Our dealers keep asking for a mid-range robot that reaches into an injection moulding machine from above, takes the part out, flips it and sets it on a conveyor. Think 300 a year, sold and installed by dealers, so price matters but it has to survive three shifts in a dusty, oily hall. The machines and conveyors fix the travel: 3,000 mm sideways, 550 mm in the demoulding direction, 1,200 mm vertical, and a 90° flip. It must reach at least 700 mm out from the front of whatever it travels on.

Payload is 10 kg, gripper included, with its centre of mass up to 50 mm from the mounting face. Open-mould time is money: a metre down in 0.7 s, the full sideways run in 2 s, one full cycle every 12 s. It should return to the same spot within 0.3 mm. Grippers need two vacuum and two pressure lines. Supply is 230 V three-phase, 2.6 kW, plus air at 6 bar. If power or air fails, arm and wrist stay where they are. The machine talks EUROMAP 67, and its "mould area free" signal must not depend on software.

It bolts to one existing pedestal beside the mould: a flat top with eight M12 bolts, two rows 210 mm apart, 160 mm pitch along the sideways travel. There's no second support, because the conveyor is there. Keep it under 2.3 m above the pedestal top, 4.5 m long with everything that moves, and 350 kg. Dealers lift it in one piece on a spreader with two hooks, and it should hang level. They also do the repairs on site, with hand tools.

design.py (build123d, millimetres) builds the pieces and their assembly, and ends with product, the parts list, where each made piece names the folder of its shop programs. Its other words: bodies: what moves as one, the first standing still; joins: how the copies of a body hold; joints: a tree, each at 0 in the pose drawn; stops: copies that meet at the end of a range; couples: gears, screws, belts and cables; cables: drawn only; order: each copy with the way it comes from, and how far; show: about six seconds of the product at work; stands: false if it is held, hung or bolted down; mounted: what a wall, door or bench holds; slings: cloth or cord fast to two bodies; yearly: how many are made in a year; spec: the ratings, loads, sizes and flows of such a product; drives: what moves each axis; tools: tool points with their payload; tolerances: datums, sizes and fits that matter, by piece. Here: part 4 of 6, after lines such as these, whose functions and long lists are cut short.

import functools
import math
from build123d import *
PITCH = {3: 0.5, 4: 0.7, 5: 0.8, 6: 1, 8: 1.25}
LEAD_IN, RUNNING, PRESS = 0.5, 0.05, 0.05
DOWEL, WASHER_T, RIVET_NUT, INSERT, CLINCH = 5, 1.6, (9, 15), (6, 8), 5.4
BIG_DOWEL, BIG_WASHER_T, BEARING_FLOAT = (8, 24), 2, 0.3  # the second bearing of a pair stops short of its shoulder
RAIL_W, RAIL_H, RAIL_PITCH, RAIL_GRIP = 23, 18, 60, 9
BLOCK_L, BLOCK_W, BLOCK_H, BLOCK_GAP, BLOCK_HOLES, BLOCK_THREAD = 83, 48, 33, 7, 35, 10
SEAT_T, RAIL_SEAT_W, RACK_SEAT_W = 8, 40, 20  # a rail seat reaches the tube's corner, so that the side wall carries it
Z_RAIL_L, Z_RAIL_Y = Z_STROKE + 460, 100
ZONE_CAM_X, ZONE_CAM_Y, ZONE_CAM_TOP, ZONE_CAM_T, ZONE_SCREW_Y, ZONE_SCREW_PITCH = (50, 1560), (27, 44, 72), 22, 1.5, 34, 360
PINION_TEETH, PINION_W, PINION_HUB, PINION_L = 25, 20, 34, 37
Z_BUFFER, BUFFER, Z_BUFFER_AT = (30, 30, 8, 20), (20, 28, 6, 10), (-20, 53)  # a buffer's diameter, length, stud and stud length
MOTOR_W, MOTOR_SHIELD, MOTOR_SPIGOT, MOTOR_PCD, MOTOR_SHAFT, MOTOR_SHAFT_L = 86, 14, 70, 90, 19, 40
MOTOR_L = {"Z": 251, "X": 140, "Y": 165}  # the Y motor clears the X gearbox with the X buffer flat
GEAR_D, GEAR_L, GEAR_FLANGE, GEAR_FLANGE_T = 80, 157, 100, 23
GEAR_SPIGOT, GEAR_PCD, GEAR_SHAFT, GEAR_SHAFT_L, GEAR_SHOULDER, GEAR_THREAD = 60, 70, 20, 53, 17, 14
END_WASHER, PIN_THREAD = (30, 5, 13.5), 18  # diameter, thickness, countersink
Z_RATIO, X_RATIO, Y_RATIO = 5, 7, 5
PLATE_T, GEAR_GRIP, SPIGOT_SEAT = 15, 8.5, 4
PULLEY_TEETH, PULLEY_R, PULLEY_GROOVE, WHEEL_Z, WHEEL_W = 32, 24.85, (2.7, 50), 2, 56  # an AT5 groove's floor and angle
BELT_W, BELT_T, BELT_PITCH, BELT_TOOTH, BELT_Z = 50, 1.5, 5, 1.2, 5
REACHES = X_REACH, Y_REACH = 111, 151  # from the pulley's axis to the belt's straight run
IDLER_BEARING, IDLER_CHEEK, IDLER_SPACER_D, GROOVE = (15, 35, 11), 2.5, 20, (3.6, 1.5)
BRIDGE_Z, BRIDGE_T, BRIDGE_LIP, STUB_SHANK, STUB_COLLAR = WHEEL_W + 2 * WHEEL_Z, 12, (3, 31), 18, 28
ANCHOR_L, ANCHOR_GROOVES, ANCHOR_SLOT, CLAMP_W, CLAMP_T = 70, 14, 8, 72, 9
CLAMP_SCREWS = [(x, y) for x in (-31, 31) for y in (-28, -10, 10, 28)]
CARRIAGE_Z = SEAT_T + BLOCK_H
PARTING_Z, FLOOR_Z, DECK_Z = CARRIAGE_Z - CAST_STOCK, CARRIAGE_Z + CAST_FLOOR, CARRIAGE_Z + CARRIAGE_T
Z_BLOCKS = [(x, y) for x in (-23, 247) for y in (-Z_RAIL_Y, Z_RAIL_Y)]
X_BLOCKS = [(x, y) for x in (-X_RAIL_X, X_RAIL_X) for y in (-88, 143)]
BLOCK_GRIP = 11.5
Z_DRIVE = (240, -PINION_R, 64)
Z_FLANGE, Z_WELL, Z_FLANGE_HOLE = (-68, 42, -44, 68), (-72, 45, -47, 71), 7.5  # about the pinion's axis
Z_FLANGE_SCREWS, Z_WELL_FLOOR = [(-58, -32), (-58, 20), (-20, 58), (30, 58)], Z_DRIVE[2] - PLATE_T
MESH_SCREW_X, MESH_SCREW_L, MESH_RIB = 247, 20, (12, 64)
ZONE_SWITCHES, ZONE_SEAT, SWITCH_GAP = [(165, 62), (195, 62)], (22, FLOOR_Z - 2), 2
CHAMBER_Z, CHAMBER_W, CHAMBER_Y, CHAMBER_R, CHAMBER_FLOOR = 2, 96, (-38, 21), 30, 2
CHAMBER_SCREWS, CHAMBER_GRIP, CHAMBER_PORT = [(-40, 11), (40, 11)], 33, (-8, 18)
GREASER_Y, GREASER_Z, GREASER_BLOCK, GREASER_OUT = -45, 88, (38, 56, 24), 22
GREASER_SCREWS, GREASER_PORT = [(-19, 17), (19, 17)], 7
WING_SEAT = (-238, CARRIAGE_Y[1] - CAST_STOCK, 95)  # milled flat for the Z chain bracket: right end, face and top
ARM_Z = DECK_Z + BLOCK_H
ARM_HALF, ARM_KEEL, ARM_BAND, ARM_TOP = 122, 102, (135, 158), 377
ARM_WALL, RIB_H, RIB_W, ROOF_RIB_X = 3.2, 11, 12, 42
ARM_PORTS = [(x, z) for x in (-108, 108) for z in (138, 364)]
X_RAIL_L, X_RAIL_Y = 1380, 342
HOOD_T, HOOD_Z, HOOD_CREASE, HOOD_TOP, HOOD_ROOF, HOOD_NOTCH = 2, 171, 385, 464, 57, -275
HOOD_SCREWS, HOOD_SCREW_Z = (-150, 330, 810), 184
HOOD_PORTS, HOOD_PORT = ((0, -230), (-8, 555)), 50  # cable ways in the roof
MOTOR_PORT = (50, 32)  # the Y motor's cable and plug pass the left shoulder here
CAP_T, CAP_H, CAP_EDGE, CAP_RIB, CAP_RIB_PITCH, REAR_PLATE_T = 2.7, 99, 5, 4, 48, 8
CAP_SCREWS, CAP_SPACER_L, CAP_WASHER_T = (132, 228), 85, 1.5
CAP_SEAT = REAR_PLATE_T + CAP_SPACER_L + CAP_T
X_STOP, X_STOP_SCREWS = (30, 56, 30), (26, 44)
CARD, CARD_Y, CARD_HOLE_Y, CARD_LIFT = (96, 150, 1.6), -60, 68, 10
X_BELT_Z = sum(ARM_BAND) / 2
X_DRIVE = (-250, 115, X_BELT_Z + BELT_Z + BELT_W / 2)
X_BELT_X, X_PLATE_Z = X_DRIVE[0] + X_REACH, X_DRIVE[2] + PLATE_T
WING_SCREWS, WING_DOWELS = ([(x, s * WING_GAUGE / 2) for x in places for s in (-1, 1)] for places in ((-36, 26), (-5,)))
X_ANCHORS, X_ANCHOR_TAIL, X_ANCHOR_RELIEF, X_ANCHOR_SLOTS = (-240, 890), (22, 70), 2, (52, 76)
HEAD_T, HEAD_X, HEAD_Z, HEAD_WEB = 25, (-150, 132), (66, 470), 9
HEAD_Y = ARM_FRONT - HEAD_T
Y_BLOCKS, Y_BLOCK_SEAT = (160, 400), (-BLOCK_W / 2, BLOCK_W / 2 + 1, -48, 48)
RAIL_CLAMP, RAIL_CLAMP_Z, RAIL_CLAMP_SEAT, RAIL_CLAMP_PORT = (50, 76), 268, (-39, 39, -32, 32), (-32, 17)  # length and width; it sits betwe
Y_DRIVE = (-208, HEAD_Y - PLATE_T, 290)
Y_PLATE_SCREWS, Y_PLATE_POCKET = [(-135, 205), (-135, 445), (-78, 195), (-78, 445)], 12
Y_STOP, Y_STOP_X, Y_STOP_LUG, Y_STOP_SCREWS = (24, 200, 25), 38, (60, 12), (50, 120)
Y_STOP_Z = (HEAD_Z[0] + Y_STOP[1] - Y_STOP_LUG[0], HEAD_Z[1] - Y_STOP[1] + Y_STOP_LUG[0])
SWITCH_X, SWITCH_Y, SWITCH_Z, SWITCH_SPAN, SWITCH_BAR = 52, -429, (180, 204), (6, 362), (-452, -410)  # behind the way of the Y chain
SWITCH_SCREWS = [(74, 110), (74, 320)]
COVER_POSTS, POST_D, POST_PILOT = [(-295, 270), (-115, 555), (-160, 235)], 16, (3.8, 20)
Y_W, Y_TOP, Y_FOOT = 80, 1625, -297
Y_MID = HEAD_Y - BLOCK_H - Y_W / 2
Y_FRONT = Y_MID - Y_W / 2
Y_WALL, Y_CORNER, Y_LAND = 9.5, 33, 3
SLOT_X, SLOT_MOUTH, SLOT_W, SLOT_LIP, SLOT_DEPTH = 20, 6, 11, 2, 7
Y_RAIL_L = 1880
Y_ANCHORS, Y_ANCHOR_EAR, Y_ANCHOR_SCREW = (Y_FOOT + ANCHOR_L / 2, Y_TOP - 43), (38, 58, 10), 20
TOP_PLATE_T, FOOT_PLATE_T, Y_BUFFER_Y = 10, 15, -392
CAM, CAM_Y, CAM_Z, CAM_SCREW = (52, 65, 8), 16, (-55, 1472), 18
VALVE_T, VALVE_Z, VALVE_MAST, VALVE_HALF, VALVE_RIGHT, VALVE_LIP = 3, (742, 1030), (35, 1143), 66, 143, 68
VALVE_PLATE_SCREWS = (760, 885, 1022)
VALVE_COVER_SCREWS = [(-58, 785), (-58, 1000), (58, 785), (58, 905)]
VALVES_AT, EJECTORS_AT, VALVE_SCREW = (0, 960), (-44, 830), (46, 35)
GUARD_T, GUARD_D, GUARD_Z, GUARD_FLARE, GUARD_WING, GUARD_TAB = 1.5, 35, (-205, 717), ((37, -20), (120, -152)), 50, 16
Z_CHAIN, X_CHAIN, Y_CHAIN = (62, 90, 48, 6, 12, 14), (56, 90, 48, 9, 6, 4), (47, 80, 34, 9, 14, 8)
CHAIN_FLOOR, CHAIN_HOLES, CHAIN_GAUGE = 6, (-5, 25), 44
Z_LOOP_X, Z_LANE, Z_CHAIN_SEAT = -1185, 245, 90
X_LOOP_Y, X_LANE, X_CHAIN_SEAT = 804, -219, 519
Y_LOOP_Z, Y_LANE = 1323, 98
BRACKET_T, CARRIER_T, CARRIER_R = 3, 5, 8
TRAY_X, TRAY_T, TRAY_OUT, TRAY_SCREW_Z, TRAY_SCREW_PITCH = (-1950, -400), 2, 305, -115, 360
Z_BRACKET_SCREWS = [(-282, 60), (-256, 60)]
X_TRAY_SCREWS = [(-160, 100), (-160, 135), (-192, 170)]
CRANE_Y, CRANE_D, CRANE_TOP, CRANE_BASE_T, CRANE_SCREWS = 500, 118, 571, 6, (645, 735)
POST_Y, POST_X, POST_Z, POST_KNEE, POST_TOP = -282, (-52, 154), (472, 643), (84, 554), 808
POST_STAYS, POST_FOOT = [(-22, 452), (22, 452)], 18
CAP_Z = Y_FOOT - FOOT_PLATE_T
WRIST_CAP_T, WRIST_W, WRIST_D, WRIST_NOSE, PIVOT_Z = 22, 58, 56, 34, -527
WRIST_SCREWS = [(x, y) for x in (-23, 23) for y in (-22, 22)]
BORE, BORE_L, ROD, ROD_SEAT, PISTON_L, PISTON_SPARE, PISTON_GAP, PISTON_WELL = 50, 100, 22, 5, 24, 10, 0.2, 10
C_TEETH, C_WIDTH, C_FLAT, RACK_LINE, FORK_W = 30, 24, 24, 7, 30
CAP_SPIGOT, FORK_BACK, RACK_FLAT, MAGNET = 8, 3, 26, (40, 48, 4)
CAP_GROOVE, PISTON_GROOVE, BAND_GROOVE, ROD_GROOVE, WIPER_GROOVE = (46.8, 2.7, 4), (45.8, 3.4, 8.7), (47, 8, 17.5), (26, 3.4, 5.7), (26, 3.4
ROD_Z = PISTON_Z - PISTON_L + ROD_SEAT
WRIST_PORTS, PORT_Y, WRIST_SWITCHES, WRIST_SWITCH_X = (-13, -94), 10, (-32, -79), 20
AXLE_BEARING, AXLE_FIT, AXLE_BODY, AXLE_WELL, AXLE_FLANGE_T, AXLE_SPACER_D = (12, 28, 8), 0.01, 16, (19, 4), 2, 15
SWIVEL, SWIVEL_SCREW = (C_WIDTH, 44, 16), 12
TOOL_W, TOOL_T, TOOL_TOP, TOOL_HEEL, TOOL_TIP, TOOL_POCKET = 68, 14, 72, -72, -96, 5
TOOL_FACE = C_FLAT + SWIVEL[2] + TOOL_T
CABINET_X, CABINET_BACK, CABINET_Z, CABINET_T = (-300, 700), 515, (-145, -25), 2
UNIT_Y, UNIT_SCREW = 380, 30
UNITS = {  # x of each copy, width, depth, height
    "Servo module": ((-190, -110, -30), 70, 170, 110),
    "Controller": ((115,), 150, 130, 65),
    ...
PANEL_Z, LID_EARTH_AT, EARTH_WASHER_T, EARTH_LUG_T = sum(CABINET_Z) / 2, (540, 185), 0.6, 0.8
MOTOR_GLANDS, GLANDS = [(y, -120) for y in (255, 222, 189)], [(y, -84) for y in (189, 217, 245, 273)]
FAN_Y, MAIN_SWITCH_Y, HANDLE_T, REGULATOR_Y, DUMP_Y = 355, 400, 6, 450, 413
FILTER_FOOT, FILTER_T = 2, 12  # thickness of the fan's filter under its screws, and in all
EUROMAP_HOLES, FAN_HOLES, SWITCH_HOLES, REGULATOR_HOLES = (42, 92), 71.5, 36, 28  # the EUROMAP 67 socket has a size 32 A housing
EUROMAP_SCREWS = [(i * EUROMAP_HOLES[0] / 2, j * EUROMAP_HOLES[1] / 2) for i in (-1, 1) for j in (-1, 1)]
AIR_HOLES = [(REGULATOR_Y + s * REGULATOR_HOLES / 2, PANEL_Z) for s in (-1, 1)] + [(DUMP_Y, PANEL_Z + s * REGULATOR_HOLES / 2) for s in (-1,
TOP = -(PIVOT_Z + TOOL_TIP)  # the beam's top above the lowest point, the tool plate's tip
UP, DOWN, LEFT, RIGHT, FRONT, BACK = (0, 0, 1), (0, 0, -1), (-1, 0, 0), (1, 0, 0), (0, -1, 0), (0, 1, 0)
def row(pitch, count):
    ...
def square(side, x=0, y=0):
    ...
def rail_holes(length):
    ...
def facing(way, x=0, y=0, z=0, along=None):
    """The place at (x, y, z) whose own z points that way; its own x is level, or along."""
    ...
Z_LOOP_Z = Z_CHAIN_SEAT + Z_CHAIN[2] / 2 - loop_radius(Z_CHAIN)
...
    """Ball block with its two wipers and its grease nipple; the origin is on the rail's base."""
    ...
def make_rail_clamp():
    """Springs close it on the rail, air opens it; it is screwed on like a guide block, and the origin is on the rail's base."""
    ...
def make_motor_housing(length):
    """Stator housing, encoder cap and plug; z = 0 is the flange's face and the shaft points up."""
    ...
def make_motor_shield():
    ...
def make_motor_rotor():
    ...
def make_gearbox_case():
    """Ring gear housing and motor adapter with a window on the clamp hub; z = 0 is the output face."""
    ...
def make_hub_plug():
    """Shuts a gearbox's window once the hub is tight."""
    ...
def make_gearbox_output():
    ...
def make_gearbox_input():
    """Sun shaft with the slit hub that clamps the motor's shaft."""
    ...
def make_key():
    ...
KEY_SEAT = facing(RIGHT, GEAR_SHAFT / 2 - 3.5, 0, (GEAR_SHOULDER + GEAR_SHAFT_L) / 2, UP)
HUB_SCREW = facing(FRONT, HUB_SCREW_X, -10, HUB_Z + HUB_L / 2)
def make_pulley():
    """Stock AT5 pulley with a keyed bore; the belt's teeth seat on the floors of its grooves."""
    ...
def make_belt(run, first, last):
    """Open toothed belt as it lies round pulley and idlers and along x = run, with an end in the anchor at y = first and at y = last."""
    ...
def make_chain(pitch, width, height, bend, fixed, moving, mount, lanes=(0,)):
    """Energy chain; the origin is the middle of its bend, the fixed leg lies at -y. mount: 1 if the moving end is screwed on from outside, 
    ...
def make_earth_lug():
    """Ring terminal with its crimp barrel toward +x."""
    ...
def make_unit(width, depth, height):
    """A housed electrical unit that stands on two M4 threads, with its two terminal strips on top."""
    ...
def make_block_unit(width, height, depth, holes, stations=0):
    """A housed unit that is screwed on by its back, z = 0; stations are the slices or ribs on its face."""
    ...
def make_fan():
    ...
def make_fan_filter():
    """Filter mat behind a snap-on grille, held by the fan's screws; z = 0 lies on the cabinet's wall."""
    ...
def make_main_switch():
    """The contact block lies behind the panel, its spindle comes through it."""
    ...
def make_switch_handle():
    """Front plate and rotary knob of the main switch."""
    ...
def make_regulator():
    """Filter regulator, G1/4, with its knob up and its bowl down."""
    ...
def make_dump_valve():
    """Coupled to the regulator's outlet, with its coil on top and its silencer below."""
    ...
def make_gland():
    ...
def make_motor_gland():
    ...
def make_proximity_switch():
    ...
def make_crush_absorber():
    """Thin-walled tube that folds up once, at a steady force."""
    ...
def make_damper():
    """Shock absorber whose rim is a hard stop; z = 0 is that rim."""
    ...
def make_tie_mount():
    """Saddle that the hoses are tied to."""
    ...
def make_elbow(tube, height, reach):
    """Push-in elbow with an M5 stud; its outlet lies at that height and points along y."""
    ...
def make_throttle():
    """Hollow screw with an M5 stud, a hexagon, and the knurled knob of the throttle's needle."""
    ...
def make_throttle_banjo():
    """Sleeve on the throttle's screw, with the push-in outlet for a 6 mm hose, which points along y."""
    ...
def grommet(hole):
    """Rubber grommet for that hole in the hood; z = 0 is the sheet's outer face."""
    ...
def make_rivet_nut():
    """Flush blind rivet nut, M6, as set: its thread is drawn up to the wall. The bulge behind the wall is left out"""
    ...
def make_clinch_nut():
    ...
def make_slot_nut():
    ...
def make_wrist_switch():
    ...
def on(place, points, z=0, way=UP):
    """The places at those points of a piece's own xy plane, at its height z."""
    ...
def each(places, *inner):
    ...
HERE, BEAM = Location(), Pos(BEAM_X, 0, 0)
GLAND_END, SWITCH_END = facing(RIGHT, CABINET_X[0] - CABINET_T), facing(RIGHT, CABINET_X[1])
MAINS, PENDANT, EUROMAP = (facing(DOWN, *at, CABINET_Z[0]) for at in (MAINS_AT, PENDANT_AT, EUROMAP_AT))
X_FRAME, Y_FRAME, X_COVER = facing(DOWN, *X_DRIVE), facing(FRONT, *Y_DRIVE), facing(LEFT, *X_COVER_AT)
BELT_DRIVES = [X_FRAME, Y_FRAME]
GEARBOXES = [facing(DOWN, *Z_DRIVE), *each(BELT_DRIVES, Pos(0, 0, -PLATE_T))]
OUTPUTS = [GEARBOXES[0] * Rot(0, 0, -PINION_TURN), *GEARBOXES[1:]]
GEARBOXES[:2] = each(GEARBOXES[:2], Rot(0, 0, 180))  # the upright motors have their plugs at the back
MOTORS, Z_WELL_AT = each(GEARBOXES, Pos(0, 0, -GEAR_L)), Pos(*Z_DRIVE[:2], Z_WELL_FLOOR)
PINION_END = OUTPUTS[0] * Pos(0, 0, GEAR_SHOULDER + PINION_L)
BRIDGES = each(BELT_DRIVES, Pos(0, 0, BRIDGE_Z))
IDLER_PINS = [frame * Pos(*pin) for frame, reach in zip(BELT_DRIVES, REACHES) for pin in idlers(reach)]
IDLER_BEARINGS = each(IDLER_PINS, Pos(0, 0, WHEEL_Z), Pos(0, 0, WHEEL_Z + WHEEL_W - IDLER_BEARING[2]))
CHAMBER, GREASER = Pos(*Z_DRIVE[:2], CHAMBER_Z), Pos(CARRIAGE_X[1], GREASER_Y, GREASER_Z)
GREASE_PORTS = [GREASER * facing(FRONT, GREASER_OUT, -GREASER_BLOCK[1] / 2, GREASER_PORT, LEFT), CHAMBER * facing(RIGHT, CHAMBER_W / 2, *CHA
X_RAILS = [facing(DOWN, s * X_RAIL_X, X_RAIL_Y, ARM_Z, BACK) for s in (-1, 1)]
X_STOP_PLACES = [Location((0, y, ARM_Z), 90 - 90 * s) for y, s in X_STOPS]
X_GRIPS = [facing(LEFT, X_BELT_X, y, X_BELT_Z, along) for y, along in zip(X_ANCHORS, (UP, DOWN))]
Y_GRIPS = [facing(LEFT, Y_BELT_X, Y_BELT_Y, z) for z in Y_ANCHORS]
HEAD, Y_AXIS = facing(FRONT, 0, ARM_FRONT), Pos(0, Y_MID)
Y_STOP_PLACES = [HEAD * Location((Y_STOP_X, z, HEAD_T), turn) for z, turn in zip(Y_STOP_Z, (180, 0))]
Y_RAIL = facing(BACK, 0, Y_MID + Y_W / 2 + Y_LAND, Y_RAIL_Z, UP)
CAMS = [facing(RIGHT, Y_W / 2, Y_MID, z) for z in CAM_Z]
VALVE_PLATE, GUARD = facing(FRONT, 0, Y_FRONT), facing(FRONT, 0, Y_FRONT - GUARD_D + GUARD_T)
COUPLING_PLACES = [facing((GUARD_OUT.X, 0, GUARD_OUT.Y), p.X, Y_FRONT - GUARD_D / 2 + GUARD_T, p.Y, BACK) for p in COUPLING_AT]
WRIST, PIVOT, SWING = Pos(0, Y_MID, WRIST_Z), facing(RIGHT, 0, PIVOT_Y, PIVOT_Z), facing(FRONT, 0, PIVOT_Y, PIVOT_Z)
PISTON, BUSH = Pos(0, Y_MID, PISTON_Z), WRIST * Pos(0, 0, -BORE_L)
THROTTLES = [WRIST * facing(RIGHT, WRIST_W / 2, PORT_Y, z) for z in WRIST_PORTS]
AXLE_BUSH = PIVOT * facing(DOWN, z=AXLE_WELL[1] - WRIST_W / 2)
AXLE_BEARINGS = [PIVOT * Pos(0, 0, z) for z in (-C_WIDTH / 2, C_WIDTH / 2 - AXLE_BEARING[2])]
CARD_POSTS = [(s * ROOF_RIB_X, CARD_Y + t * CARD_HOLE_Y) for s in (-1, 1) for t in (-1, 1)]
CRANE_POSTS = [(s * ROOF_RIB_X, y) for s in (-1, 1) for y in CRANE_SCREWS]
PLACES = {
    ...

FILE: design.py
    "Gland nut": on(GLAND_END, GLANDS, CABINET_T) + each([MAINS, PENDANT], facing(DOWN, z=-CABINET_T)),
    "Motor gland": on(GLAND_END, MOTOR_GLANDS, 0, DOWN),
    "Motor gland nut": on(GLAND_END, MOTOR_GLANDS, CABINET_T),
    "Machine socket": [EUROMAP],
    "Fan": on(GLAND_END, [(FAN_Y, PANEL_Z)], CABINET_T),
    "Fan filter": on(GLAND_END, [(FAN_Y, PANEL_Z)], 0, DOWN),
    "Main switch": on(SWITCH_END, [(MAIN_SWITCH_Y, PANEL_Z)], 0, DOWN),
    "Switch handle": on(SWITCH_END, [(MAIN_SWITCH_Y, PANEL_Z)], CABINET_T),
    "Handle screw": on(SWITCH_END, square(SWITCH_HOLES, MAIN_SWITCH_Y, PANEL_Z), CABINET_T + HANDLE_T),
    "Filter regulator": [facing(LEFT, CABINET_X[0] - CABINET_T, REGULATOR_Y, PANEL_Z)],
    "Dump valve": [facing(LEFT, CABINET_X[0] - CABINET_T, DUMP_Y, PANEL_Z)],

    "Outer panel screw": on(GLAND_END, square(FAN_HOLES, FAN_Y, PANEL_Z), -FILTER_FOOT, DOWN),
    "Inner panel screw": on(EUROMAP, EUROMAP_SCREWS, -CABINET_T, DOWN) + on(GLAND_END, AIR_HOLES, CABINET_T),
    # Carriage
    "Carriage": [HERE],
    "Z block": [Location((x, y, SEAT_T), 180 * (x > 0)) for x, y in Z_BLOCKS],
    "Z block screw": [Pos(*hole, CARRIAGE_Z + BLOCK_GRIP) for block in Z_BLOCKS for hole in square(BLOCK_HOLES, *block)],
    "X block": [facing(DOWN, x, y, ARM_Z, FRONT if y > 0 else BACK) for x, y in X_BLOCKS],
    "X block screw": [facing(DOWN, *hole, DECK_Z - BLOCK_GRIP) for block in X_BLOCKS for hole in square(BLOCK_HOLES, *block)],
    "Z pinion": [OUTPUTS[0] * facing(DOWN, z=GEAR_SHOULDER + PINION_L)],
    "Z flange": [Z_WELL_AT],
    "Flange washer": on(Z_WELL_AT, Z_FLANGE_SCREWS, PLATE_T),
    "Flange screw": on(Z_WELL_AT, Z_FLANGE_SCREWS, PLATE_T + WASHER_T),
    "Mesh screw": [facing(FRONT, MESH_SCREW_X, Z_DRIVE[1] + Z_FLANGE[2] - MESH_SCREW_L, Z_WELL_FLOOR + PLATE_T / 2)],
    "Zone switch": on(HERE, ZONE_SWITCHES, ZONE_CAM_TOP + SWITCH_GAP),
    "Zone switch nut": on(HERE, ZONE_SWITCHES, ZONE_SEAT[1]),
    "Grease chamber": [CHAMBER],
    "Chamber insert": GREASE_PORTS[1:],
    "Chamber screw": on(CHAMBER, CHAMBER_SCREWS, CARRIAGE_Z - CHAMBER_Z - CHAMBER_GRIP, DOWN),
    "Greaser block": [GREASER],
    "Greaser screw": [GREASER * facing(RIGHT, GREASER_BLOCK[0], *hole) for hole in GREASER_SCREWS],
    "Grease cartridge": [GREASER * Pos(GREASER_OUT, 0, GREASER_BLOCK[2])],
    "Grease elbow": GREASE_PORTS,
    "Wing dowel": on(X_FRAME, WING_DOWELS, BIG_DOWEL[1] / 2, DOWN),
    "Wing screw": on(X_FRAME, WING_SCREWS, -PLATE_T, DOWN),
    "X drive plate": [X_FRAME],
    "X drive bridge": BRIDGES[:1],
    "X drive cover": [X_COVER],
    "X cover screw": each([X_COVER], *X_COVER_HOLES),
    "Z chain bracket": [HERE],
    "X chain tray": [X_COVER],
    "Bracket screw": [facing(BACK, x, WING_SEAT[1] + CARRIER_T, z) for x, z in Z_BRACKET_SCREWS] + on(HERE, X_TRAY_SCREWS, X_TRAY_Z),
    # The three servo drives, in the order Z, X, Y
    **{f"{axis} {part}": [places[k]] for k, axis in enumerate("ZXY") for part, places in
       (("gearbox", GEARBOXES), ("gearbox input", GEARBOXES), ("gearbox output", OUTPUTS), ("motor", MOTORS), ("motor shield", MOTORS), ("motor rotor", MOTORS))},
    "Hub screw": each(GEARBOXES, HUB_SCREW),
    "Hub plug": GEARBOXES,
    "Gearbox screw": each(GEARBOXES, *on(HERE, GEAR_SCREWS, GEAR_GRIP)),
    "Motor screw": each(MOTORS, *on(HERE, MOTOR_SCREWS, -MOTOR_SHIELD, DOWN)),
    "Key": each(OUTPUTS, KEY_SEAT),
    "End washer": [PINION_END],
    "End screw": [PINION_END * Pos(0, 0, END_WASHER[1])],
    "Pulley": each(BELT_DRIVES, Pos(0, 0, WHEEL_Z)),
    "Pulley stub": each(BRIDGES, Pos(0, 0, -WHEEL_Z)),
    "Stub bearing inner": BRIDGES,
    "Stub bearing outer": BRIDGES,
    "Stub washer": each(BRIDGES, Pos(0, 0, IDLER_BEARING[2])),
    "Stub screw": each(BRIDGES, Pos(0, 0, IDLER_BEARING[2] + WASHER_T)),
    "Drive bridge": BRIDGES[1:],
    "Idler pin": IDLER_PINS,
    "Idler": each(IDLER_PINS, Pos(0, 0, WHEEL_Z)),
    "Idler bearing inner": IDLER_BEARINGS,
    "Idler bearing outer": IDLER_BEARINGS,
    "Idler shim": each(IDLER_PINS, HERE, Pos(0, 0, WHEEL_Z + WHEEL_W)),
    "Idler spacer": each(IDLER_PINS, Pos(0, 0, WHEEL_Z + IDLER_BEARING[2])),
    "Idler washer": each(IDLER_PINS, Pos(0, 0, BRIDGE_Z + BRIDGE_T)),
    "Idler screw": each(IDLER_PINS, Pos(0, 0, BRIDGE_Z + BRIDGE_T + BIG_WASHER_T)),
    "X belt": [X_FRAME * Pos(0, 0, BELT_Z)],
    "Y belt": [Y_FRAME * Pos(0, 0, BELT_Z)],
    "Belt clamp": each(X_GRIPS + Y_GRIPS, Pos(0, 0, -GROOVE[1])),
    "Clamp screw": each(X_GRIPS + Y_GRIPS, *on(HERE, CLAMP_SCREWS, CLAMP_T - GROOVE[1])),
    # X arm
    "X profile": [HERE],
    "X rail": X_RAILS,
    "X rail screw": each(X_RAILS, *(Pos(x, 0, RAIL_GRIP) for x in rail_holes(X_RAIL_L))),
    "X stop": X_STOP_PLACES,
    "X stop screw": each(X_STOP_PLACES, *on(HERE, [(0, y) for y in X_STOP_SCREWS], -20, DOWN)),
    "X buffer": each(X_STOP_PLACES, facing(FRONT, z=-18)),
    "X anchor": X_GRIPS,
    "X anchor screw": [facing(LEFT, X_BELT_X + GROOVE[1], y, X_BELT_Z) for y in X_ANCHOR_SCREWS],
    "X tension screw": on(HEAD, [X_TENSION], HEAD_T - 10),
    "Card spacer": on(HERE, CARD_POSTS, ARM_TOP),
    "Control card": [Pos(0, CARD_Y, ARM_TOP + CARD_LIFT)],
    "Card screw": on(HERE, CARD_POSTS, ARM_TOP + CARD_LIFT + CARD[2]),
    "Roof pillar": on(HERE, CRANE_POSTS, ARM_TOP),
    "Hood": [HERE],
    "Hood screw": [facing(LEFT, -ARM_HALF, y, HOOD_SCREW_Z) for y in HOOD_SCREWS],
    "Roof grommet": on(HERE, HOOD_PORTS, HOOD_TOP),
    "Shoulder grommet": [SHOULDER],
    "Hatch nut": on(Pos(0, CARD_Y), HATCH_HOLES, HOOD_TOP - HOOD_T, DOWN),
    "Card hatch": [Pos(0, CARD_Y, HOOD_TOP)],
    "Hatch screw": on(Pos(0, CARD_Y), HATCH_HOLES, HOOD_TOP + HOOD_T),
    "Rear plate": [REAR],
    "Rear plate screw": on(REAR, REAR_SCREWS, REAR_PLATE_T),
    "Cap spacer": on(REAR, [(0, v) for v in CAP_SCREWS], REAR_PLATE_T),
    "Rear cap": [REAR],
    "Cap washer": on(REAR, [(0, v) for v in CAP_SCREWS], CAP_SEAT),
    "Cap screw": on(REAR, [(0, v) for v in CAP_SCREWS], CAP_SEAT + CAP_WASHER_T),
    "X chain base": [Pos(0, 0, HOOD_TOP)],
    "X chain bracket": [facing(FRONT, 0, CRANE_Y + BRACKET_T)],
    "Roof screw": on(HERE, CRANE_POSTS, HOOD_TOP + CRANE_BASE_T),
    # Head
    "Head plate": [HEAD],
    "Head dowel": on(HEAD, HEAD_DOWELS, -8),
    "Head screw": on(HEAD, [p for p in ARM_PORTS if p[0] > 0], HEAD_T),
    "Sunk head screw": on(HEAD, [p for p in ARM_PORTS if p[0] < 0], HEAD_T - 10),
    "Y block": [facing(BACK, 0, Y_MID + Y_W / 2 + Y_LAND, z, inward) for z, inward in zip(Y_BLOCKS, (UP, DOWN))],
    "Rail clamp": [facing(BACK, 0, Y_MID + Y_W / 2 + Y_LAND, RAIL_CLAMP_Z, UP)],
    "Y block screw": on(HEAD, [hole for z in (*Y_BLOCKS, RAIL_CLAMP_Z) for hole in square(BLOCK_HOLES, 0, z)], HEAD_T - Y_LAND - BLOCK_GRIP, DOWN),
    "Y drive plate": [Y_FRAME],
    "Y plate screw": on(HEAD, Y_PLATE_SCREWS, HEAD_T + PLATE_T - 8.5),
    "Y drive cover": [Y_FRAME],
    "Cover post": on(Y_FRAME, from_y_pulley(COVER_POSTS)),
    "Post screw": on(Y_FRAME, from_y_pulley(COVER_POSTS), -PLATE_T, DOWN),
    "Y stop": Y_STOP_PLACES,
    "Y stop screw": on(HEAD, [(Y_STOP_X, z) for z in Y_STOP_HOLES], HEAD_T + 15),
    "Crush absorber": [Pos(Y_STOP_X, Y_BUFFER_Y, Y_STOP_Z[1] + Y_STOP[1])],
    "Switch bracket": [Pos(0, HEAD_Y)],
    "Switch bracket screw": on(HEAD, SWITCH_SCREWS, HEAD_T + BRACKET_T),
    "Arm-up switch": [facing(RIGHT, Y_W / 2 + CAM[2] + SWITCH_GAP, SWITCH_Y, z) for z in SWITCH_Z],
    "Switch nut": [facing(RIGHT, SWITCH_X + BRACKET_T, SWITCH_Y, z) for z in SWITCH_Z],
    "Chain post front": [facing(FRONT, 0, POST_Y + BRACKET_T)],
    "Chain post back": [facing(FRONT, 0, POST_BACK + BRACKET_T)],
    "Post stay": on(HEAD, POST_STAYS, 0, DOWN),
    "Post stay screw": [facing(BACK, x, POST_Y + BRACKET_T, z) for x, z in POST_STAYS],
    "Post foot screw": [Pos(s * ROOF_RIB_X, POST_Y - POST_FOOT, ARM_TOP + BRACKET_T) for s in (-1, 1)],
    "Gauge nut": [GAUGE * facing(DOWN, z=-BRACKET_T)],
    "Air gauge": [GAUGE],
    # Y arm
    "Y profile": [Y_AXIS],
    "Y rail": [Y_RAIL],
    "Y rail screw": [Y_RAIL * Pos(x, 0, RAIL_GRIP) for x in rail_holes(Y_RAIL_L)],
    "Top plate": [Y_AXIS * Pos(0, 0, Y_TOP)],
    "Top screw": on(Y_AXIS, square(2 * Y_CORNER), Y_TOP + TOP_PLATE_T),
    "Y tension screw": [facing(DOWN, *Y_TENSION, CAP_Z), Pos(*Y_TENSION, Y_TOP + TOP_PLATE_T)],
    "Foot plate": [Y_AXIS * Pos(0, 0, CAP_Z)],
    "Y buffer": [Pos(Y_STOP_X, Y_BUFFER_Y, Y_FOOT), facing(DOWN, Y_STOP_X, Y_BUFFER_Y, Y_TOP)],
    "Y anchor": Y_GRIPS,
    "Y anchor nut": [facing(LEFT, SLOT_LIP - Y_W / 2, Y_MID - SLOT_X, z) for z in Y_ANCHOR_SCREWS],
    "Y anchor screw": [facing(LEFT, -Y_W / 2 - Y_ANCHOR_EAR[2], Y_MID - SLOT_X, z) for z in Y_ANCHOR_SCREWS],
    "Switch cam": CAMS,
    "Cam screw": each(CAMS, *(Pos(0, s * CAM_SCREW, CAM[2]) for s in (-1, 1))),
    "Valve plate": [VALVE_PLATE],
    "Valve plate screw": on(VALVE_PLATE, [(0, z) for z in VALVE_PLATE_SCREWS], VALVE_T),
    "Valve terminal": on(VALVE_PLATE, [VALVES_AT], VALVE_T),
    "Ejector block": on(VALVE_PLATE, [EJECTORS_AT], VALVE_T),
    "Valve screw": on(VALVE_PLATE, [(at[0] + s * dx, at[1] + s * VALVE_SCREW[1]) for at, dx in ((VALVES_AT, VALVE_SCREW[0]), (EJECTORS_AT, 0)) for s in (-1, 1)], 0, DOWN),
    "Valve cover": [Pos(0, Y_FRONT - VALVE_T)],
    "Valve cover screw": on(VALVE_PLATE, VALVE_COVER_SCREWS, 0, DOWN),
    "Guard": [GUARD],
    "Slot nut": on(VALVE_PLATE, GUARD_SCREWS, -SLOT_LIP),
    "Guard screw": on(VALVE_PLATE, GUARD_SCREWS, GUARD_T),
    "Tie mount": on(GUARD, TIE_MOUNT_AT, 0, DOWN),
    "Tie screw": on(GUARD, TIE_MOUNT_AT, GUARD_T),
    "Tool coupling": COUPLING_PLACES,
    "Coupling nut": each(COUPLING_PLACES, facing(DOWN, z=-GUARD_T)),
    # Wrist
    "Wrist cap": [WRIST],
    "Wrist screw": on(WRIST, square(2 * Y_CORNER), 0, DOWN),
    "Wrist housing": [WRIST],
    "Cheek plate": [WRIST * CHEEK_SEAT],
    "Housing screw": on(WRIST, WRIST_SCREWS, 15),
    "Cap seal": [WRIST * Pos(0, 0, -CAP_GROOVE[2])],
    "Rod bush": [BUSH],
    "Rod seal": [BUSH * Pos(0, 0, -ROD_GROOVE[2])],
    "Rod wiper": [BUSH * Pos(0, 0, -WIPER_GROOVE[2] - WIPER_GROOVE[1] / 2)],
    "Piston rack": [Pos(0, Y_MID, ROD_Z)],
    "Piston": [PISTON],
    "Piston seal": [PISTON * Pos(0, 0, -PISTON_GROOVE[2])],
    "Wear band": [PISTON * Pos(0, 0, -BAND_GROOVE[2] - BAND_GROOVE[1] / 2)],
    "Piston washer": [PISTON * Pos(0, 0, -PISTON_WELL)],
    "Piston screw": [PISTON * Pos(0, 0, 1 - PISTON_WELL)],
    "Piston magnet": [PISTON * Pos(0, 0, -MAGNET[2])],
    "Wrist pinion": [PIVOT],
    "Wrist bearing inner": AXLE_BEARINGS,
    "Wrist bearing outer": AXLE_BEARINGS,
    "Wrist spacer": [PIVOT * Pos(0, 0, AXLE_BEARING[2] - C_WIDTH / 2)],
    "Wrist axle": [PIVOT],
    "Axle bush": [AXLE_BUSH],
    "Axle screw": [AXLE_BUSH * Pos(0, 0, AXLE_FLANGE_T)],
    "Wrist damper": [WRIST * seat * Pos(0, 0, out) for seat, out in zip(DAMPER_SEATS, DAMPER_OUT)],
    "Damper nut": each([WRIST], *DAMPER_SEATS),
    "Rack nipple": [WRIST * NIPPLE_SEAT],
    "Swivel block": [SWING * Pos(0, 0, C_FLAT)],
    "Tool dowel": [SWING * Pos(0, 0, C_FLAT - 6)],
    "Tool plate": [SWING * Pos(0, 0, TOOL_FACE - TOOL_T)],
    "Tool plate screw": on(SWING, [(0, s * SWIVEL_SCREW) for s in (-1, 1)], TOOL_FACE - 5.5),
    "Throttle": THROTTLES,
    "Throttle banjo": THROTTLES,
    "Wrist switch": [WRIST * facing(BACK, WRIST_SWITCH_X, WRIST_D / 2, z, LEFT) for z in WRIST_SWITCHES],
    "Wrist switch screw": [WRIST * facing(BACK, WRIST_SWITCH_X, WRIST_D / 2 + 7, z) for z in WRIST_SWITCHES],
    # Energy chains, each screwed on at its fixed and its moving end
    "Z chain": [facing(BACK, Z_LOOP_X, Z_LANE, Z_LOOP_Z, LEFT)],
    "X chain": [facing(RIGHT, X_LANE, X_LOOP_Y, X_LOOP_Z)],
    "Y chain": [facing(RIGHT, Y_LANE, Y_LOOP_Y, Y_LOOP_Z, UP)],
    "Z chain screw": [facing(DOWN, x, Z_LANE, z) for holes, z in zip(Z_CHAIN_HOLES, (TRAY_Z - TRAY_T, Z_CHAIN_SEAT - CARRIER_T)) for x in holes],
    "X chain screw": [facing(DOWN, X_LANE, y, z) for holes, z in zip(X_CHAIN_HOLES, (X_TRAY_Z - CARRIER_T, X_CHAIN_SEAT - BRACKET_T)) for y in holes],
    "Y chain screw": [facing(way, x, y, z) for holes, way, y in zip(Y_CHAIN_HOLES, (BACK, FRONT), (POST_BACK + BRACKET_T, Y_FRONT - VALVE_T)) for x, z in holes],
}
for axis, sheets in (("Z", (TRAY_T, CARRIER_T)), ("X", (CARRIER_T, BRACKET_T)), ("Y", (BRACKET_T, VALVE_T))):
    heads = PLACES[f"{axis} chain screw"]
    PLACES[f"{axis} chain nut"] = [head * facing(DOWN, z=-sheets[2 * k // len(heads)] - CHAIN_FLOOR) for k, head in enumerate(heads)]
PLACES = {name: [Pos(0, 0, TOP) * place for place in places] for name, places in PLACES.items()}


def copies(name, piece):
    return [place * piece for place in PLACES[name]]


if __name__ == "__main__":
    assembly = Compound(children=[
        *copies("Beam", make_beam()),  # Beam
        *copies("Bulkhead", make_bulkhead()),  # Bulkhead
        *copies("Rail seat", make_rail_seat()),  # Rail seat
        *copies("Rack seat", make_rack_seat()),  # Rack seat
        *copies("Pedestal seat", make_pedestal_seat()),  # Pedestal seat
        *copies("Z rail", make_rail(Z_RAIL_L)),  # Z rail
        *copies("Z rail screw", screw("ISO4762", 6, 16)),  # Z rail screw
        *copies("Rack dowel", dowel(*BIG_DOWEL)),  # Rack dowel
        *copies("Rack", make_rack()),  # Rack
        *copies("Rack screw", screw("ISO4762", 6, 20)),  # Rack screw
        *copies("Zone cam", make_zone_cam()),  # Zone cam
        *copies("Zone cam screw", screw("ISO7380", 5, 8)),  # Zone cam screw
        *copies("Eye base", make_eye_base()),  # Eye base
        *copies("Lifting eye", make_lifting_eye()),  # Lifting eye
        *copies("Stop plate", make_stop_plate()),  # Stop plate
        *copies("Nut plate", make_nut_plate()),  # Nut plate
        *copies("Eye screw", screw("ISO4762", 8, 25)),  # Eye screw
        *copies("Z buffer", buffer(*Z_BUFFER)),  # Z buffer
        *copies("Buffer nut", thin_nut(8, 13, 9.2)),  # Buffer nut
        *copies("End cap", make_end_cap()),  # End cap
        *copies("End cap lug", make_end_cap_lug()),  # End cap lug
        *copies("End cap screw", screw("ISO4762", 6, 12)),  # End cap screw
        *copies("Rivet nut", make_rivet_nut()),  # Rivet nut
        *copies("Chain tray", make_chain_tray()),  # Chain tray
        *copies("Tray screw", screw("ISO7380", 6, 16)),  # Tray screw
        *copies("Cabinet", make_cabinet()),  # Cabinet
        *copies("Cabinet gland end", make_cabinet_gland_end()),  # Cabinet gland end
        *copies("Cabinet switch end", make_cabinet_switch_end()),  # Cabinet switch end
        *copies("Cabinet lid", make_cabinet_lid()),  # Cabinet lid
        *copies("Cabinet bolt", screw("ISO7380", 6, 16)),  # Cabinet bolt
        *copies("Lid screw", screw("TAPPING", 4.2, 9.5)),  # Lid screw
        *copies("Earth stud", screw("ISO4762", 5, 10)),  # Earth stud
        *copies("Earth lock washer", ring(5.3, 10, EARTH_WASHER_T)),  # Earth lock washer
        *copies("Earth lug", make_earth_lug()),  # Earth lug
        *copies("Earth nut", thin_nut(5, 8, 4.7)),  # Earth nut
        *copies("Servo module", make_unit(*UNITS["Servo module"][1:])),  # Servo module
        *copies("Controller", make_unit(*UNITS["Controller"][1:])),  # Controller
        *copies("Interlock relay", make_unit(*UNITS["Interlock relay"][1:])),  # Interlock relay
        *copies("Power supply", make_unit(*UNITS["Power supply"][1:])),  # Power supply
        *copies("Safety relay", make_unit(*UNITS["Safety relay"][1:])),  # Safety relay
        *copies("Contactor", make_unit(*UNITS["Contactor"][1:])),  # Contactor
        *copies("Circuit breaker", make_unit(*UNITS["Circuit breaker"][1:])),  # Circuit breaker
        *copies("Braking resistor", make_unit(*UNITS["Braking resistor"][1:])),  # Braking resistor
        *copies("Unit screw", screw("ISO7380", 4, 8)),  # Unit screw
        *copies("Cable gland", make_gland()),  # Cable gland
        *copies("Pendant socket", round_part((0, -8), (8, -8), (8, 0), (12, 0), (12, 3), (10, 3), (10, 20), (8, 20), (8, 8), (0, 8))),  # Pendant socket
        *copies("Gland nut", thin_nut(16, 20, 4)),  # Gland nut
        *copies("Motor gland", make_motor_gland()),  # Motor gland
        *copies("Motor gland nut", thin_nut(20, 24, 4)),  # Motor gland nut
        *copies("Machine socket", make_block_unit(56, 102, 27, EUROMAP_SCREWS, 1)),  # Machine socket
        *copies("Fan", make_fan()),  # Fan
        *copies("Fan filter", make_fan_filter()),  # Fan filter
        *copies("Main switch", make_main_switch()),  # Main switch
        *copies("Switch handle", make_switch_handle()),  # Switch handle
        *copies("Handle screw", screw("ISO7380", 4, 16)),  # Handle screw
        *copies("Filter regulator", make_regulator()),  # Filter regulator
        *copies("Dump valve", make_dump_valve()),  # Dump valve
        *copies("Outer panel screw", screw("ISO7380", 4, 10)),  # Outer panel screw
        *copies("Inner panel screw", screw("ISO7380", 4, 8)),  # Inner panel screw
        *copies("Carriage", make_carriage()),  # Carriage
        *copies("Z block", make_guide_block()),  # Z block
        *copies("Z block screw", screw("ISO4762", 6, 20)),  # Z block screw
        *copies("X block", make_guide_block()),  # X block
        *copies("X block screw", screw("ISO4762", 6, 20)),  # X block screw
        *copies("Z pinion", make_z_pinion()),  # Z pinion
        *copies("Z flange", make_z_flange()),  # Z flange
        *copies("Flange washer", ring(6.4, 12, WASHER_T)),  # Flange washer
        *copies("Flange screw", screw("ISO4762", 6, 25)),  # Flange screw
        *copies("Mesh screw", set_screw(6, MESH_SCREW_L)),  # Mesh screw
        *copies("Zone switch", make_proximity_switch()),  # Zone switch
        *copies("Zone switch nut", thin_nut(12, 17, 4)),  # Zone switch nut
        *copies("Grease chamber", make_grease_chamber()),  # Grease chamber

        *copies("Chamber insert", round_part((2.5, 0), (2.5, -INSERT[1]), (INSERT[0] / 2, -INSERT[1]), (INSERT[0] / 2, 0))),  # Chamber insert
        *copies("Chamber screw", screw("ISO4762", 4, 40)),  # Chamber screw
        *copies("Greaser block", make_greaser_block()),  # Greaser block
        *copies("Greaser screw", screw("ISO4762", 4, 45)),  # Greaser screw
        *copies("Grease cartridge", round_part((0, -8), (5, -8), (5, 0), (12, 0), (20, 6), (20, 84, 3), (0, 84))),  # Grease cartridge
        *copies("Grease elbow", make_elbow(4, 8, 16)),  # Grease elbow
        *copies("Wing dowel", dowel(*BIG_DOWEL)),  # Wing dowel
        *copies("Wing screw", screw("ISO4762", 6, 30)),  # Wing screw
        *copies("X drive plate", make_x_drive_plate()),  # X drive plate
        *copies("X drive bridge", make_x_drive_bridge()),  # X drive bridge
        *copies("X drive cover", make_x_drive_cover()),  # X drive cover
        *copies("X cover screw", screw("ISO7380", 5, 12)),  # X cover screw
        *copies("Z chain bracket", make_z_chain_bracket()),  # Z chain bracket
        *copies("X chain tray", make_x_chain_tray()),  # X chain tray
        *copies("Bracket screw", screw("ISO4762", 5, 16)),  # Bracket screw
        *copies("Z gearbox", make_gearbox_case()),  # Z gearbox
        *copies("Z gearbox input", make_gearbox_input()),  # Z gearbox input
        *copies("Z gearbox output", make_gearbox_output()),  # Z gearbox output
        *copies("Z motor", make_motor_housing(MOTOR_L["Z"])),  # Z motor
        *copies("Z motor shield", make_motor_shield()),  # Z motor shield
        *copies("Z motor rotor", make_motor_rotor()),  # Z motor rotor
        *copies("X gearbox", make_gearbox_case()),  # X gearbox
        *copies("X gearbox input", make_gearbox_input()),  # X gearbox input
        *copies("X gearbox output", make_gearbox_output()),  # X gearbox output
        *copies("X motor", make_motor_housing(MOTOR_L["X"])),  # X motor
        *copies("X motor shield", make_motor_shield()),  # X motor shield
        *copies("X motor rotor", make_motor_rotor()),  # X motor rotor
        *copies("Y gearbox", make_gearbox_case()),  # Y gearbox
        *copies("Y gearbox input", make_gearbox_input()),  # Y gearbox input
        *copies("Y gearbox output", make_gearbox_output()),  # Y gearbox output
        *copies("Y motor", make_motor_housing(MOTOR_L["Y"])),  # Y motor
        *copies("Y motor shield", make_motor_shield()),  # Y motor shield
        *copies("Y motor rotor", make_motor_rotor()),  # Y motor rotor
        *copies("Hub screw", screw("ISO4762", 6, 20)),  # Hub screw
        *copies("Hub plug", make_hub_plug()),  # Hub plug
        *copies("Gearbox screw", screw("ISO4762", 6, 20)),  # Gearbox screw
        *copies("Motor screw", screw("ISO4762", 6, 25)),  # Motor screw
        *copies("Key", make_key()),  # Key
        *copies("End washer", make_end_washer()),  # End washer
        *copies("End screw", screw("ISO10642", 6, 20)),  # End screw
        *copies("Pulley", make_pulley()),  # Pulley
        *copies("Pulley stub", make_pulley_stub()),  # Pulley stub
        *copies("Stub bearing inner", bearing_ring(IDLER_BEARING, False)),  # Stub bearing inner
        *copies("Stub bearing outer", bearing_ring(IDLER_BEARING, True)),  # Stub bearing outer
        *copies("Stub washer", ring(6.4, 18, WASHER_T)),  # Stub washer
        *copies("Stub screw", screw("ISO4762", 6, 45)),  # Stub screw
        *copies("Drive bridge", make_drive_bridge()),  # Drive bridge
        *copies("Idler pin", make_idler_pin()),  # Idler pin
        *copies("Idler", make_idler()),  # Idler
        *copies("Idler bearing inner", bearing_ring(IDLER_BEARING, False)),  # Idler bearing inner
        *copies("Idler bearing outer", bearing_ring(IDLER_BEARING, True)),  # Idler bearing outer
        *copies("Idler shim", ring(15, 21, WHEEL_Z)),  # Idler shim
        *copies("Idler spacer", make_idler_spacer()),  # Idler spacer
        *copies("Idler washer", ring(8.4, 24, BIG_WASHER_T)),  # Idler washer
        *copies("Idler screw", screw("ISO7380", 8, 16)),  # Idler screw
        *copies("X belt", make_belt(X_REACH, *(X_DRIVE[1] - y for y in X_ANCHORS[::-1]))),  # X belt
        *copies("Y belt", make_belt(Y_REACH, *(z - Y_DRIVE[2] for z in Y_ANCHORS))),  # Y belt
        *copies("Belt clamp", make_belt_clamp()),  # Belt clamp
        *copies("Clamp screw", screw("ISO4762", 5, 20)),  # Clamp screw
        *copies("X profile", make_x_profile()),  # X profile
        *copies("X rail", make_rail(X_RAIL_L)),  # X rail
        *copies("X rail screw", screw("ISO4762", 6, 20)),  # X rail screw
        *copies("X stop", make_x_stop()),  # X stop
        *copies("X stop screw", screw("ISO4762", 6, 30)),  # X stop screw
        *copies("X buffer", buffer(*BUFFER)),  # X buffer
        *copies("X anchor", make_x_anchor()),  # X anchor
        *copies("X anchor screw", screw("ISO4762", 8, 35)),  # X anchor screw
        *copies("X tension screw", screw("ISO4762", 6, 35)),  # X tension screw
        *copies("Card spacer", spacer(3, 5.5, CARD_LIFT, 6)),  # Card spacer
        *copies("Control card", make_control_card()),  # Control card
        *copies("Card screw", screw("ISO4762", 3, 6)),  # Card screw
        *copies("Roof pillar", spacer(6, 10, PILLAR_L, 10)),  # Roof pillar
        *copies("Hood", make_hood()),  # Hood
        *copies("Hood screw", screw("ISO7380", 5, 10)),  # Hood screw
        *copies("Roof grommet", grommet(HOOD_PORT)),  # Roof grommet
        *copies("Shoulder grommet", grommet(MOTOR_PORT[1])),  # Shoulder grommet
        *copies("Hatch nut", make_clinch_nut()),  # Hatch nut
        *copies("Card hatch", make_card_hatch()),  # Card hatch
        *copies("Hatch screw", screw("ISO7380", 4, 8)),  # Hatch screw
        *copies("Rear plate", make_rear_plate()),  # Rear plate
        *copies("Rear plate screw", screw("ISO7380", 4, 16)),  # Rear plate screw
        *copies("Cap spacer", spacer(6, 10, CAP_SPACER_L, 8)),  # Cap spacer
        *copies("Rear cap", make_rear_cap()),  # Rear cap
        *copies("Cap washer", ring(6.4, 13, CAP_WASHER_T)),  # Cap washer
        *copies("Cap screw", screw("ISO7380", 6, 16)),  # Cap screw
        *copies("X chain base", make_x_chain_base()),  # X chain base
        *copies("X chain bracket", make_x_chain_bracket()),  # X chain bracket
        *copies("Roof screw", screw("ISO4762", 6, 20)),  # Roof screw
        *copies("Head plate", make_head_plate()),  # Head plate
        *copies("Head dowel", dowel(DOWEL, 16)),  # Head dowel
        *copies("Head screw", screw("ISO4762", 8, 40)),  # Head screw
        *copies("Sunk head screw", screw("ISO4762", 8, 30)),  # Sunk head screw
        *copies("Y block", make_guide_block()),  # Y block
        *copies("Rail clamp", make_rail_clamp()),  # Rail clamp
        *copies("Y block screw", screw("ISO4762", 6, 20)),  # Y block screw
        *copies("Y drive plate", make_y_drive_plate()),  # Y drive plate
        *copies("Y plate screw", screw("ISO4762", 8, 25)),  # Y plate screw
        *copies("Y drive cover", make_y_drive_cover()),  # Y drive cover
        *copies("Cover post", make_cover_post()),  # Cover post
        *copies("Post screw", screw("TAPPING", 4.8, 32)),  # Post screw
        *copies("Y stop", make_y_stop()),  # Y stop
        *copies("Y stop screw", screw("ISO4762", 6, 25)),  # Y stop screw
        *copies("Crush absorber", make_crush_absorber()),  # Crush absorber
        *copies("Switch bracket", make_switch_bracket()),  # Switch bracket
        *copies("Switch bracket screw", screw("ISO4762", 5, 12)),  # Switch bracket screw
        *copies("Arm-up switch", make_proximity_switch()),  # Arm-up switch
        *copies("Switch nut", thin_nut(12, 17, 4)),  # Switch nut
        *copies("Chain post front", make_chain_post_front()),  # Chain post front
        *copies("Chain post back", make_chain_post_back()),  # Chain post back
        *copies("Post stay", spacer(6, 10, STAY_L, 10)),  # Post stay
        *copies("Post stay screw", screw("ISO7380", 6, 12)),  # Post stay screw
        *copies("Post foot screw", screw("ISO4762", 6, 12)),  # Post foot screw
        *copies("Gauge nut", thin_nut(10, 14, 4)),  # Gauge nut
        *copies("Air gauge", round_part((0, -9), (5, -9), (5, 0), (27, 0), (27, 5, 2), (22, 6), (21, 3), (3, 3), (3, 5), (0, 5))),  # Air gauge
        *copies("Y profile", make_y_profile()),  # Y profile
        *copies("Y rail", make_rail(Y_RAIL_L)),  # Y rail
        *copies("Y rail screw", screw("ISO4762", 6, 20)),  # Y rail screw
        *copies("Top plate", make_top_plate()),  # Top plate
        *copies("Top screw", screw("ISO4762", 6, 30)),  # Top screw
        *copies("Y tension screw", screw("ISO4762", 8, 35)),  # Y tension screw
        *copies("Foot plate", make_foot_plate()),  # Foot plate
        *copies("Y buffer", buffer(*BUFFER)),  # Y buffer
        *copies("Y anchor", make_y_anchor()),  # Y anchor
        *copies("Y anchor nut", make_slot_nut()),  # Y anchor nut
        *copies("Y anchor screw", screw("ISO4762", 5, 16)),  # Y anchor screw
        *copies("Switch cam", make_switch_cam()),  # Switch cam
        *copies("Cam screw", screw("ISO10642", 5, 16)),  # Cam screw
        *copies("Valve plate", make_valve_plate()),  # Valve plate
        *copies("Valve plate screw", screw("ISO7380", 5, 12)),  # Valve plate screw
        *copies("Valve terminal", make_block_unit(102, 110, 55, [(s * VALVE_SCREW[0], s * VALVE_SCREW[1]) for s in (-1, 1)], 5)),  # Valve terminal
        *copies("Ejector block", make_block_unit(16, 90, 80, [(0, s * VALVE_SCREW[1]) for s in (-1, 1)])),  # Ejector block
        *copies("Valve screw", screw("ISO4762", 4, 10)),  # Valve screw
        *copies("Valve cover", make_valve_cover()),  # Valve cover
        *copies("Valve cover screw", screw("TAPPING", 4.2, 9.5)),  # Valve cover screw
        *copies("Guard", make_guard()),  # Guard
        *copies("Slot nut", make_slot_nut()),  # Slot nut
        *copies("Guard screw", screw("ISO7380", 5, 8)),  # Guard screw
        *copies("Tie mount", make_tie_mount()),  # Tie mount
        *copies("Tie screw", screw("TAPPING", 2.9, 6.5)),  # Tie screw
        *copies("Tool coupling", round_part((2, -9), (4, -9), (4, 0), (7, 0), (7, 6), (6, 6), (6, 12), (7, 12), (7, 28), (3, 28), (3, 14), (2, 14))),  # Tool coupling
        *copies("Coupling nut", thin_nut(8, 11, 3)),  # Coupling nut
        *copies("Wrist cap", make_wrist_cap()),  # Wrist cap
        *copies("Wrist screw", screw("ISO4762", 6, 50)),  # Wrist screw
        *copies("Wrist housing", make_wrist_housing()),  # Wrist housing
        *copies("Cheek plate", make_cheek_plate()),  # Cheek plate
        *copies("Housing screw", screw("ISO4762", 5, 25)),  # Housing screw
        *copies("Cap seal", o_ring(46, 2)),  # Cap seal
        *copies("Rod bush", make_rod_bush()),  # Rod bush
        *copies("Rod seal", o_ring(21.5, 2.5)),  # Rod seal
        *copies("Rod wiper", ring(ROD, *WIPER_GROOVE[:2])),  # Rod wiper
        *copies("Piston rack", make_piston_rack()),  # Piston rack
        *copies("Piston", make_piston()),  # Piston
        *copies("Piston seal", o_ring(45, 2.5)),  # Piston seal
        *copies("Wear band", ring(BAND_GROOVE[0], BORE - RUNNING, BAND_GROOVE[1])),  # Wear band
        *copies("Piston washer", ring(8.7, 14, 1)),  # Piston washer
        *copies("Piston screw", screw("ISO4762", 8, 25)),  # Piston screw
        *copies("Piston magnet", ring(*MAGNET)),  # Piston magnet
        *copies("Wrist pinion", make_wrist_pinion()),  # Wrist pinion
        *copies("Wrist bearing inner", bearing_ring(AXLE_BEARING, False)),  # Wrist bearing inner
        *copies("Wrist bearing outer", bearing_ring(AXLE_BEARING, True)),  # Wrist bearing outer
        *copies("Wrist spacer", make_wrist_spacer()),  # Wrist spacer
        *copies("Wrist axle", make_wrist_axle()),  # Wrist axle
        *copies("Axle bush", make_axle_bush()),  # Axle bush
        *copies("Axle screw", screw("ISO7380", 6, 16)),  # Axle screw
        *copies("Wrist damper", make_damper()),  # Wrist damper
        *copies("Damper nut", thin_nut(12, 14, 4)),  # Damper nut
        *copies("Rack nipple", nipple(5)),  # Rack nipple
        *copies("Swivel block", make_swivel_block()),  # Swivel block
        *copies("Tool dowel", dowel(DOWEL, 30)),  # Tool dowel
        *copies("Tool plate", make_tool_plate()),  # Tool plate
        *copies("Tool plate screw", screw("ISO4762", 5, 35)),  # Tool plate screw
        *copies("Throttle", make_throttle()),  # Throttle
        *copies("Throttle banjo", make_throttle_banjo()),  # Throttle banjo
        *copies("Wrist switch", make_wrist_switch()),  # Wrist switch
        *copies("Wrist switch screw", screw("ISO4762", 3, 12)),  # Wrist switch screw
        *copies("Z chain", make_chain(*Z_CHAIN, -1)),  # Z chain
        *copies("X chain", make_chain(*X_CHAIN, -1)),  # X chain
        *copies("Y chain", make_chain(*Y_CHAIN, 1, row(CHAIN_GAUGE, 2))),  # Y chain
        *copies("Z chain screw", screw("ISO4762", 5, 16)),  # Z chain screw
        *copies("X chain screw", screw("ISO4762", 5, 16)),  # X chain screw
        *copies("Y chain screw", screw("ISO4762", 5, 16)),  # Y chain screw
        *copies("Z chain nut", thin_nut(5, 8, 4.7)),  # Z chain nut
        *copies("X chain nut", thin_nut(5, 8, 4.7)),  # X chain nut
        *copies("Y chain nut", thin_nut(5, 8, 4.7)),  # Y chain nut
    ])


# ================================================================ Product
ALUMINIUM, EXTRUDED, SHEET_ALUMINIUM, CAST_ALUMINIUM = "aluminium 6061-T6", "aluminium 6063-T6", "aluminium 5052-H32", "aluminium A356"
STEEL, SHEET_STEEL, TURNED_STEEL = "mild steel S235", "steel DC01", "free-cutting steel 11SMnPb30"
LIGHT, BLACK, RED, RED_PLASTIC = "#e2e3e8 paint", "#1c1d1e paint", "#6e1822 paint", "#74182a plastic"
ANODISED, BLACK_ANODISED, BLACKENED, ZINC = "anodised aluminium", "#1f2021 anodised", "blackened steel", "zinc steel"
Z_MOTOR, X_MOTOR = (f"{axis} axis servo motor 230 V 0.75 kW, 2.4 N m at 3000 rpm, 5000 rpm at most, absolute encoder" for axis in "ZX")
Y_MOTOR = "Y axis servo motor 230 V 1 kW, 3.2 N m at 3000 rpm, 6000 rpm at most, absolute encoder, 24 V spring-applied brake 6 N m"
Z_GEARBOX, X_GEARBOX, Y_GEARBOX = (f"{axis} axis planetary gearbox size 80, {ratio}:1" for axis, ratio in zip("ZXY", (Z_RATIO, X_RATIO, Y_RATIO)))
THROTTLE = "one-way banjo throttle with pilot check valve, M5, for 6 mm hose"


def thread(male, d, start, end, pitch=None):
    return {"male": male, "d": d, "pitch": pitch or PITCH[d], "from": list(start), "to": list(end)}


def tapped(d, holes, start, end, pitch=None):
    return [thread(False, d, (*hole, start), (*hole, end), pitch) for hole in holes]


def stud(d, length, pitch=None):
    return [thread(True, d, (0, 0, 0), (0, 0, -length), pitch)]


def unit(name, finish, grams, threads=(), material=None):
    return {"bought": name, "finish": finish, "grams": grams, **({"threads": threads} if threads else {}), **({"material": material} if material else {})}


GEARBOX_THREADS = tapped(6, GEAR_SCREWS, 0, -GEAR_THREAD) + tapped(6, MOTOR_SCREWS, -GEAR_L, GEAR_THREAD - GEAR_L)
UNIT_THREADS = tapped(4, [(0, -UNIT_SCREW), (0, UNIT_SCREW)], 0, 10)
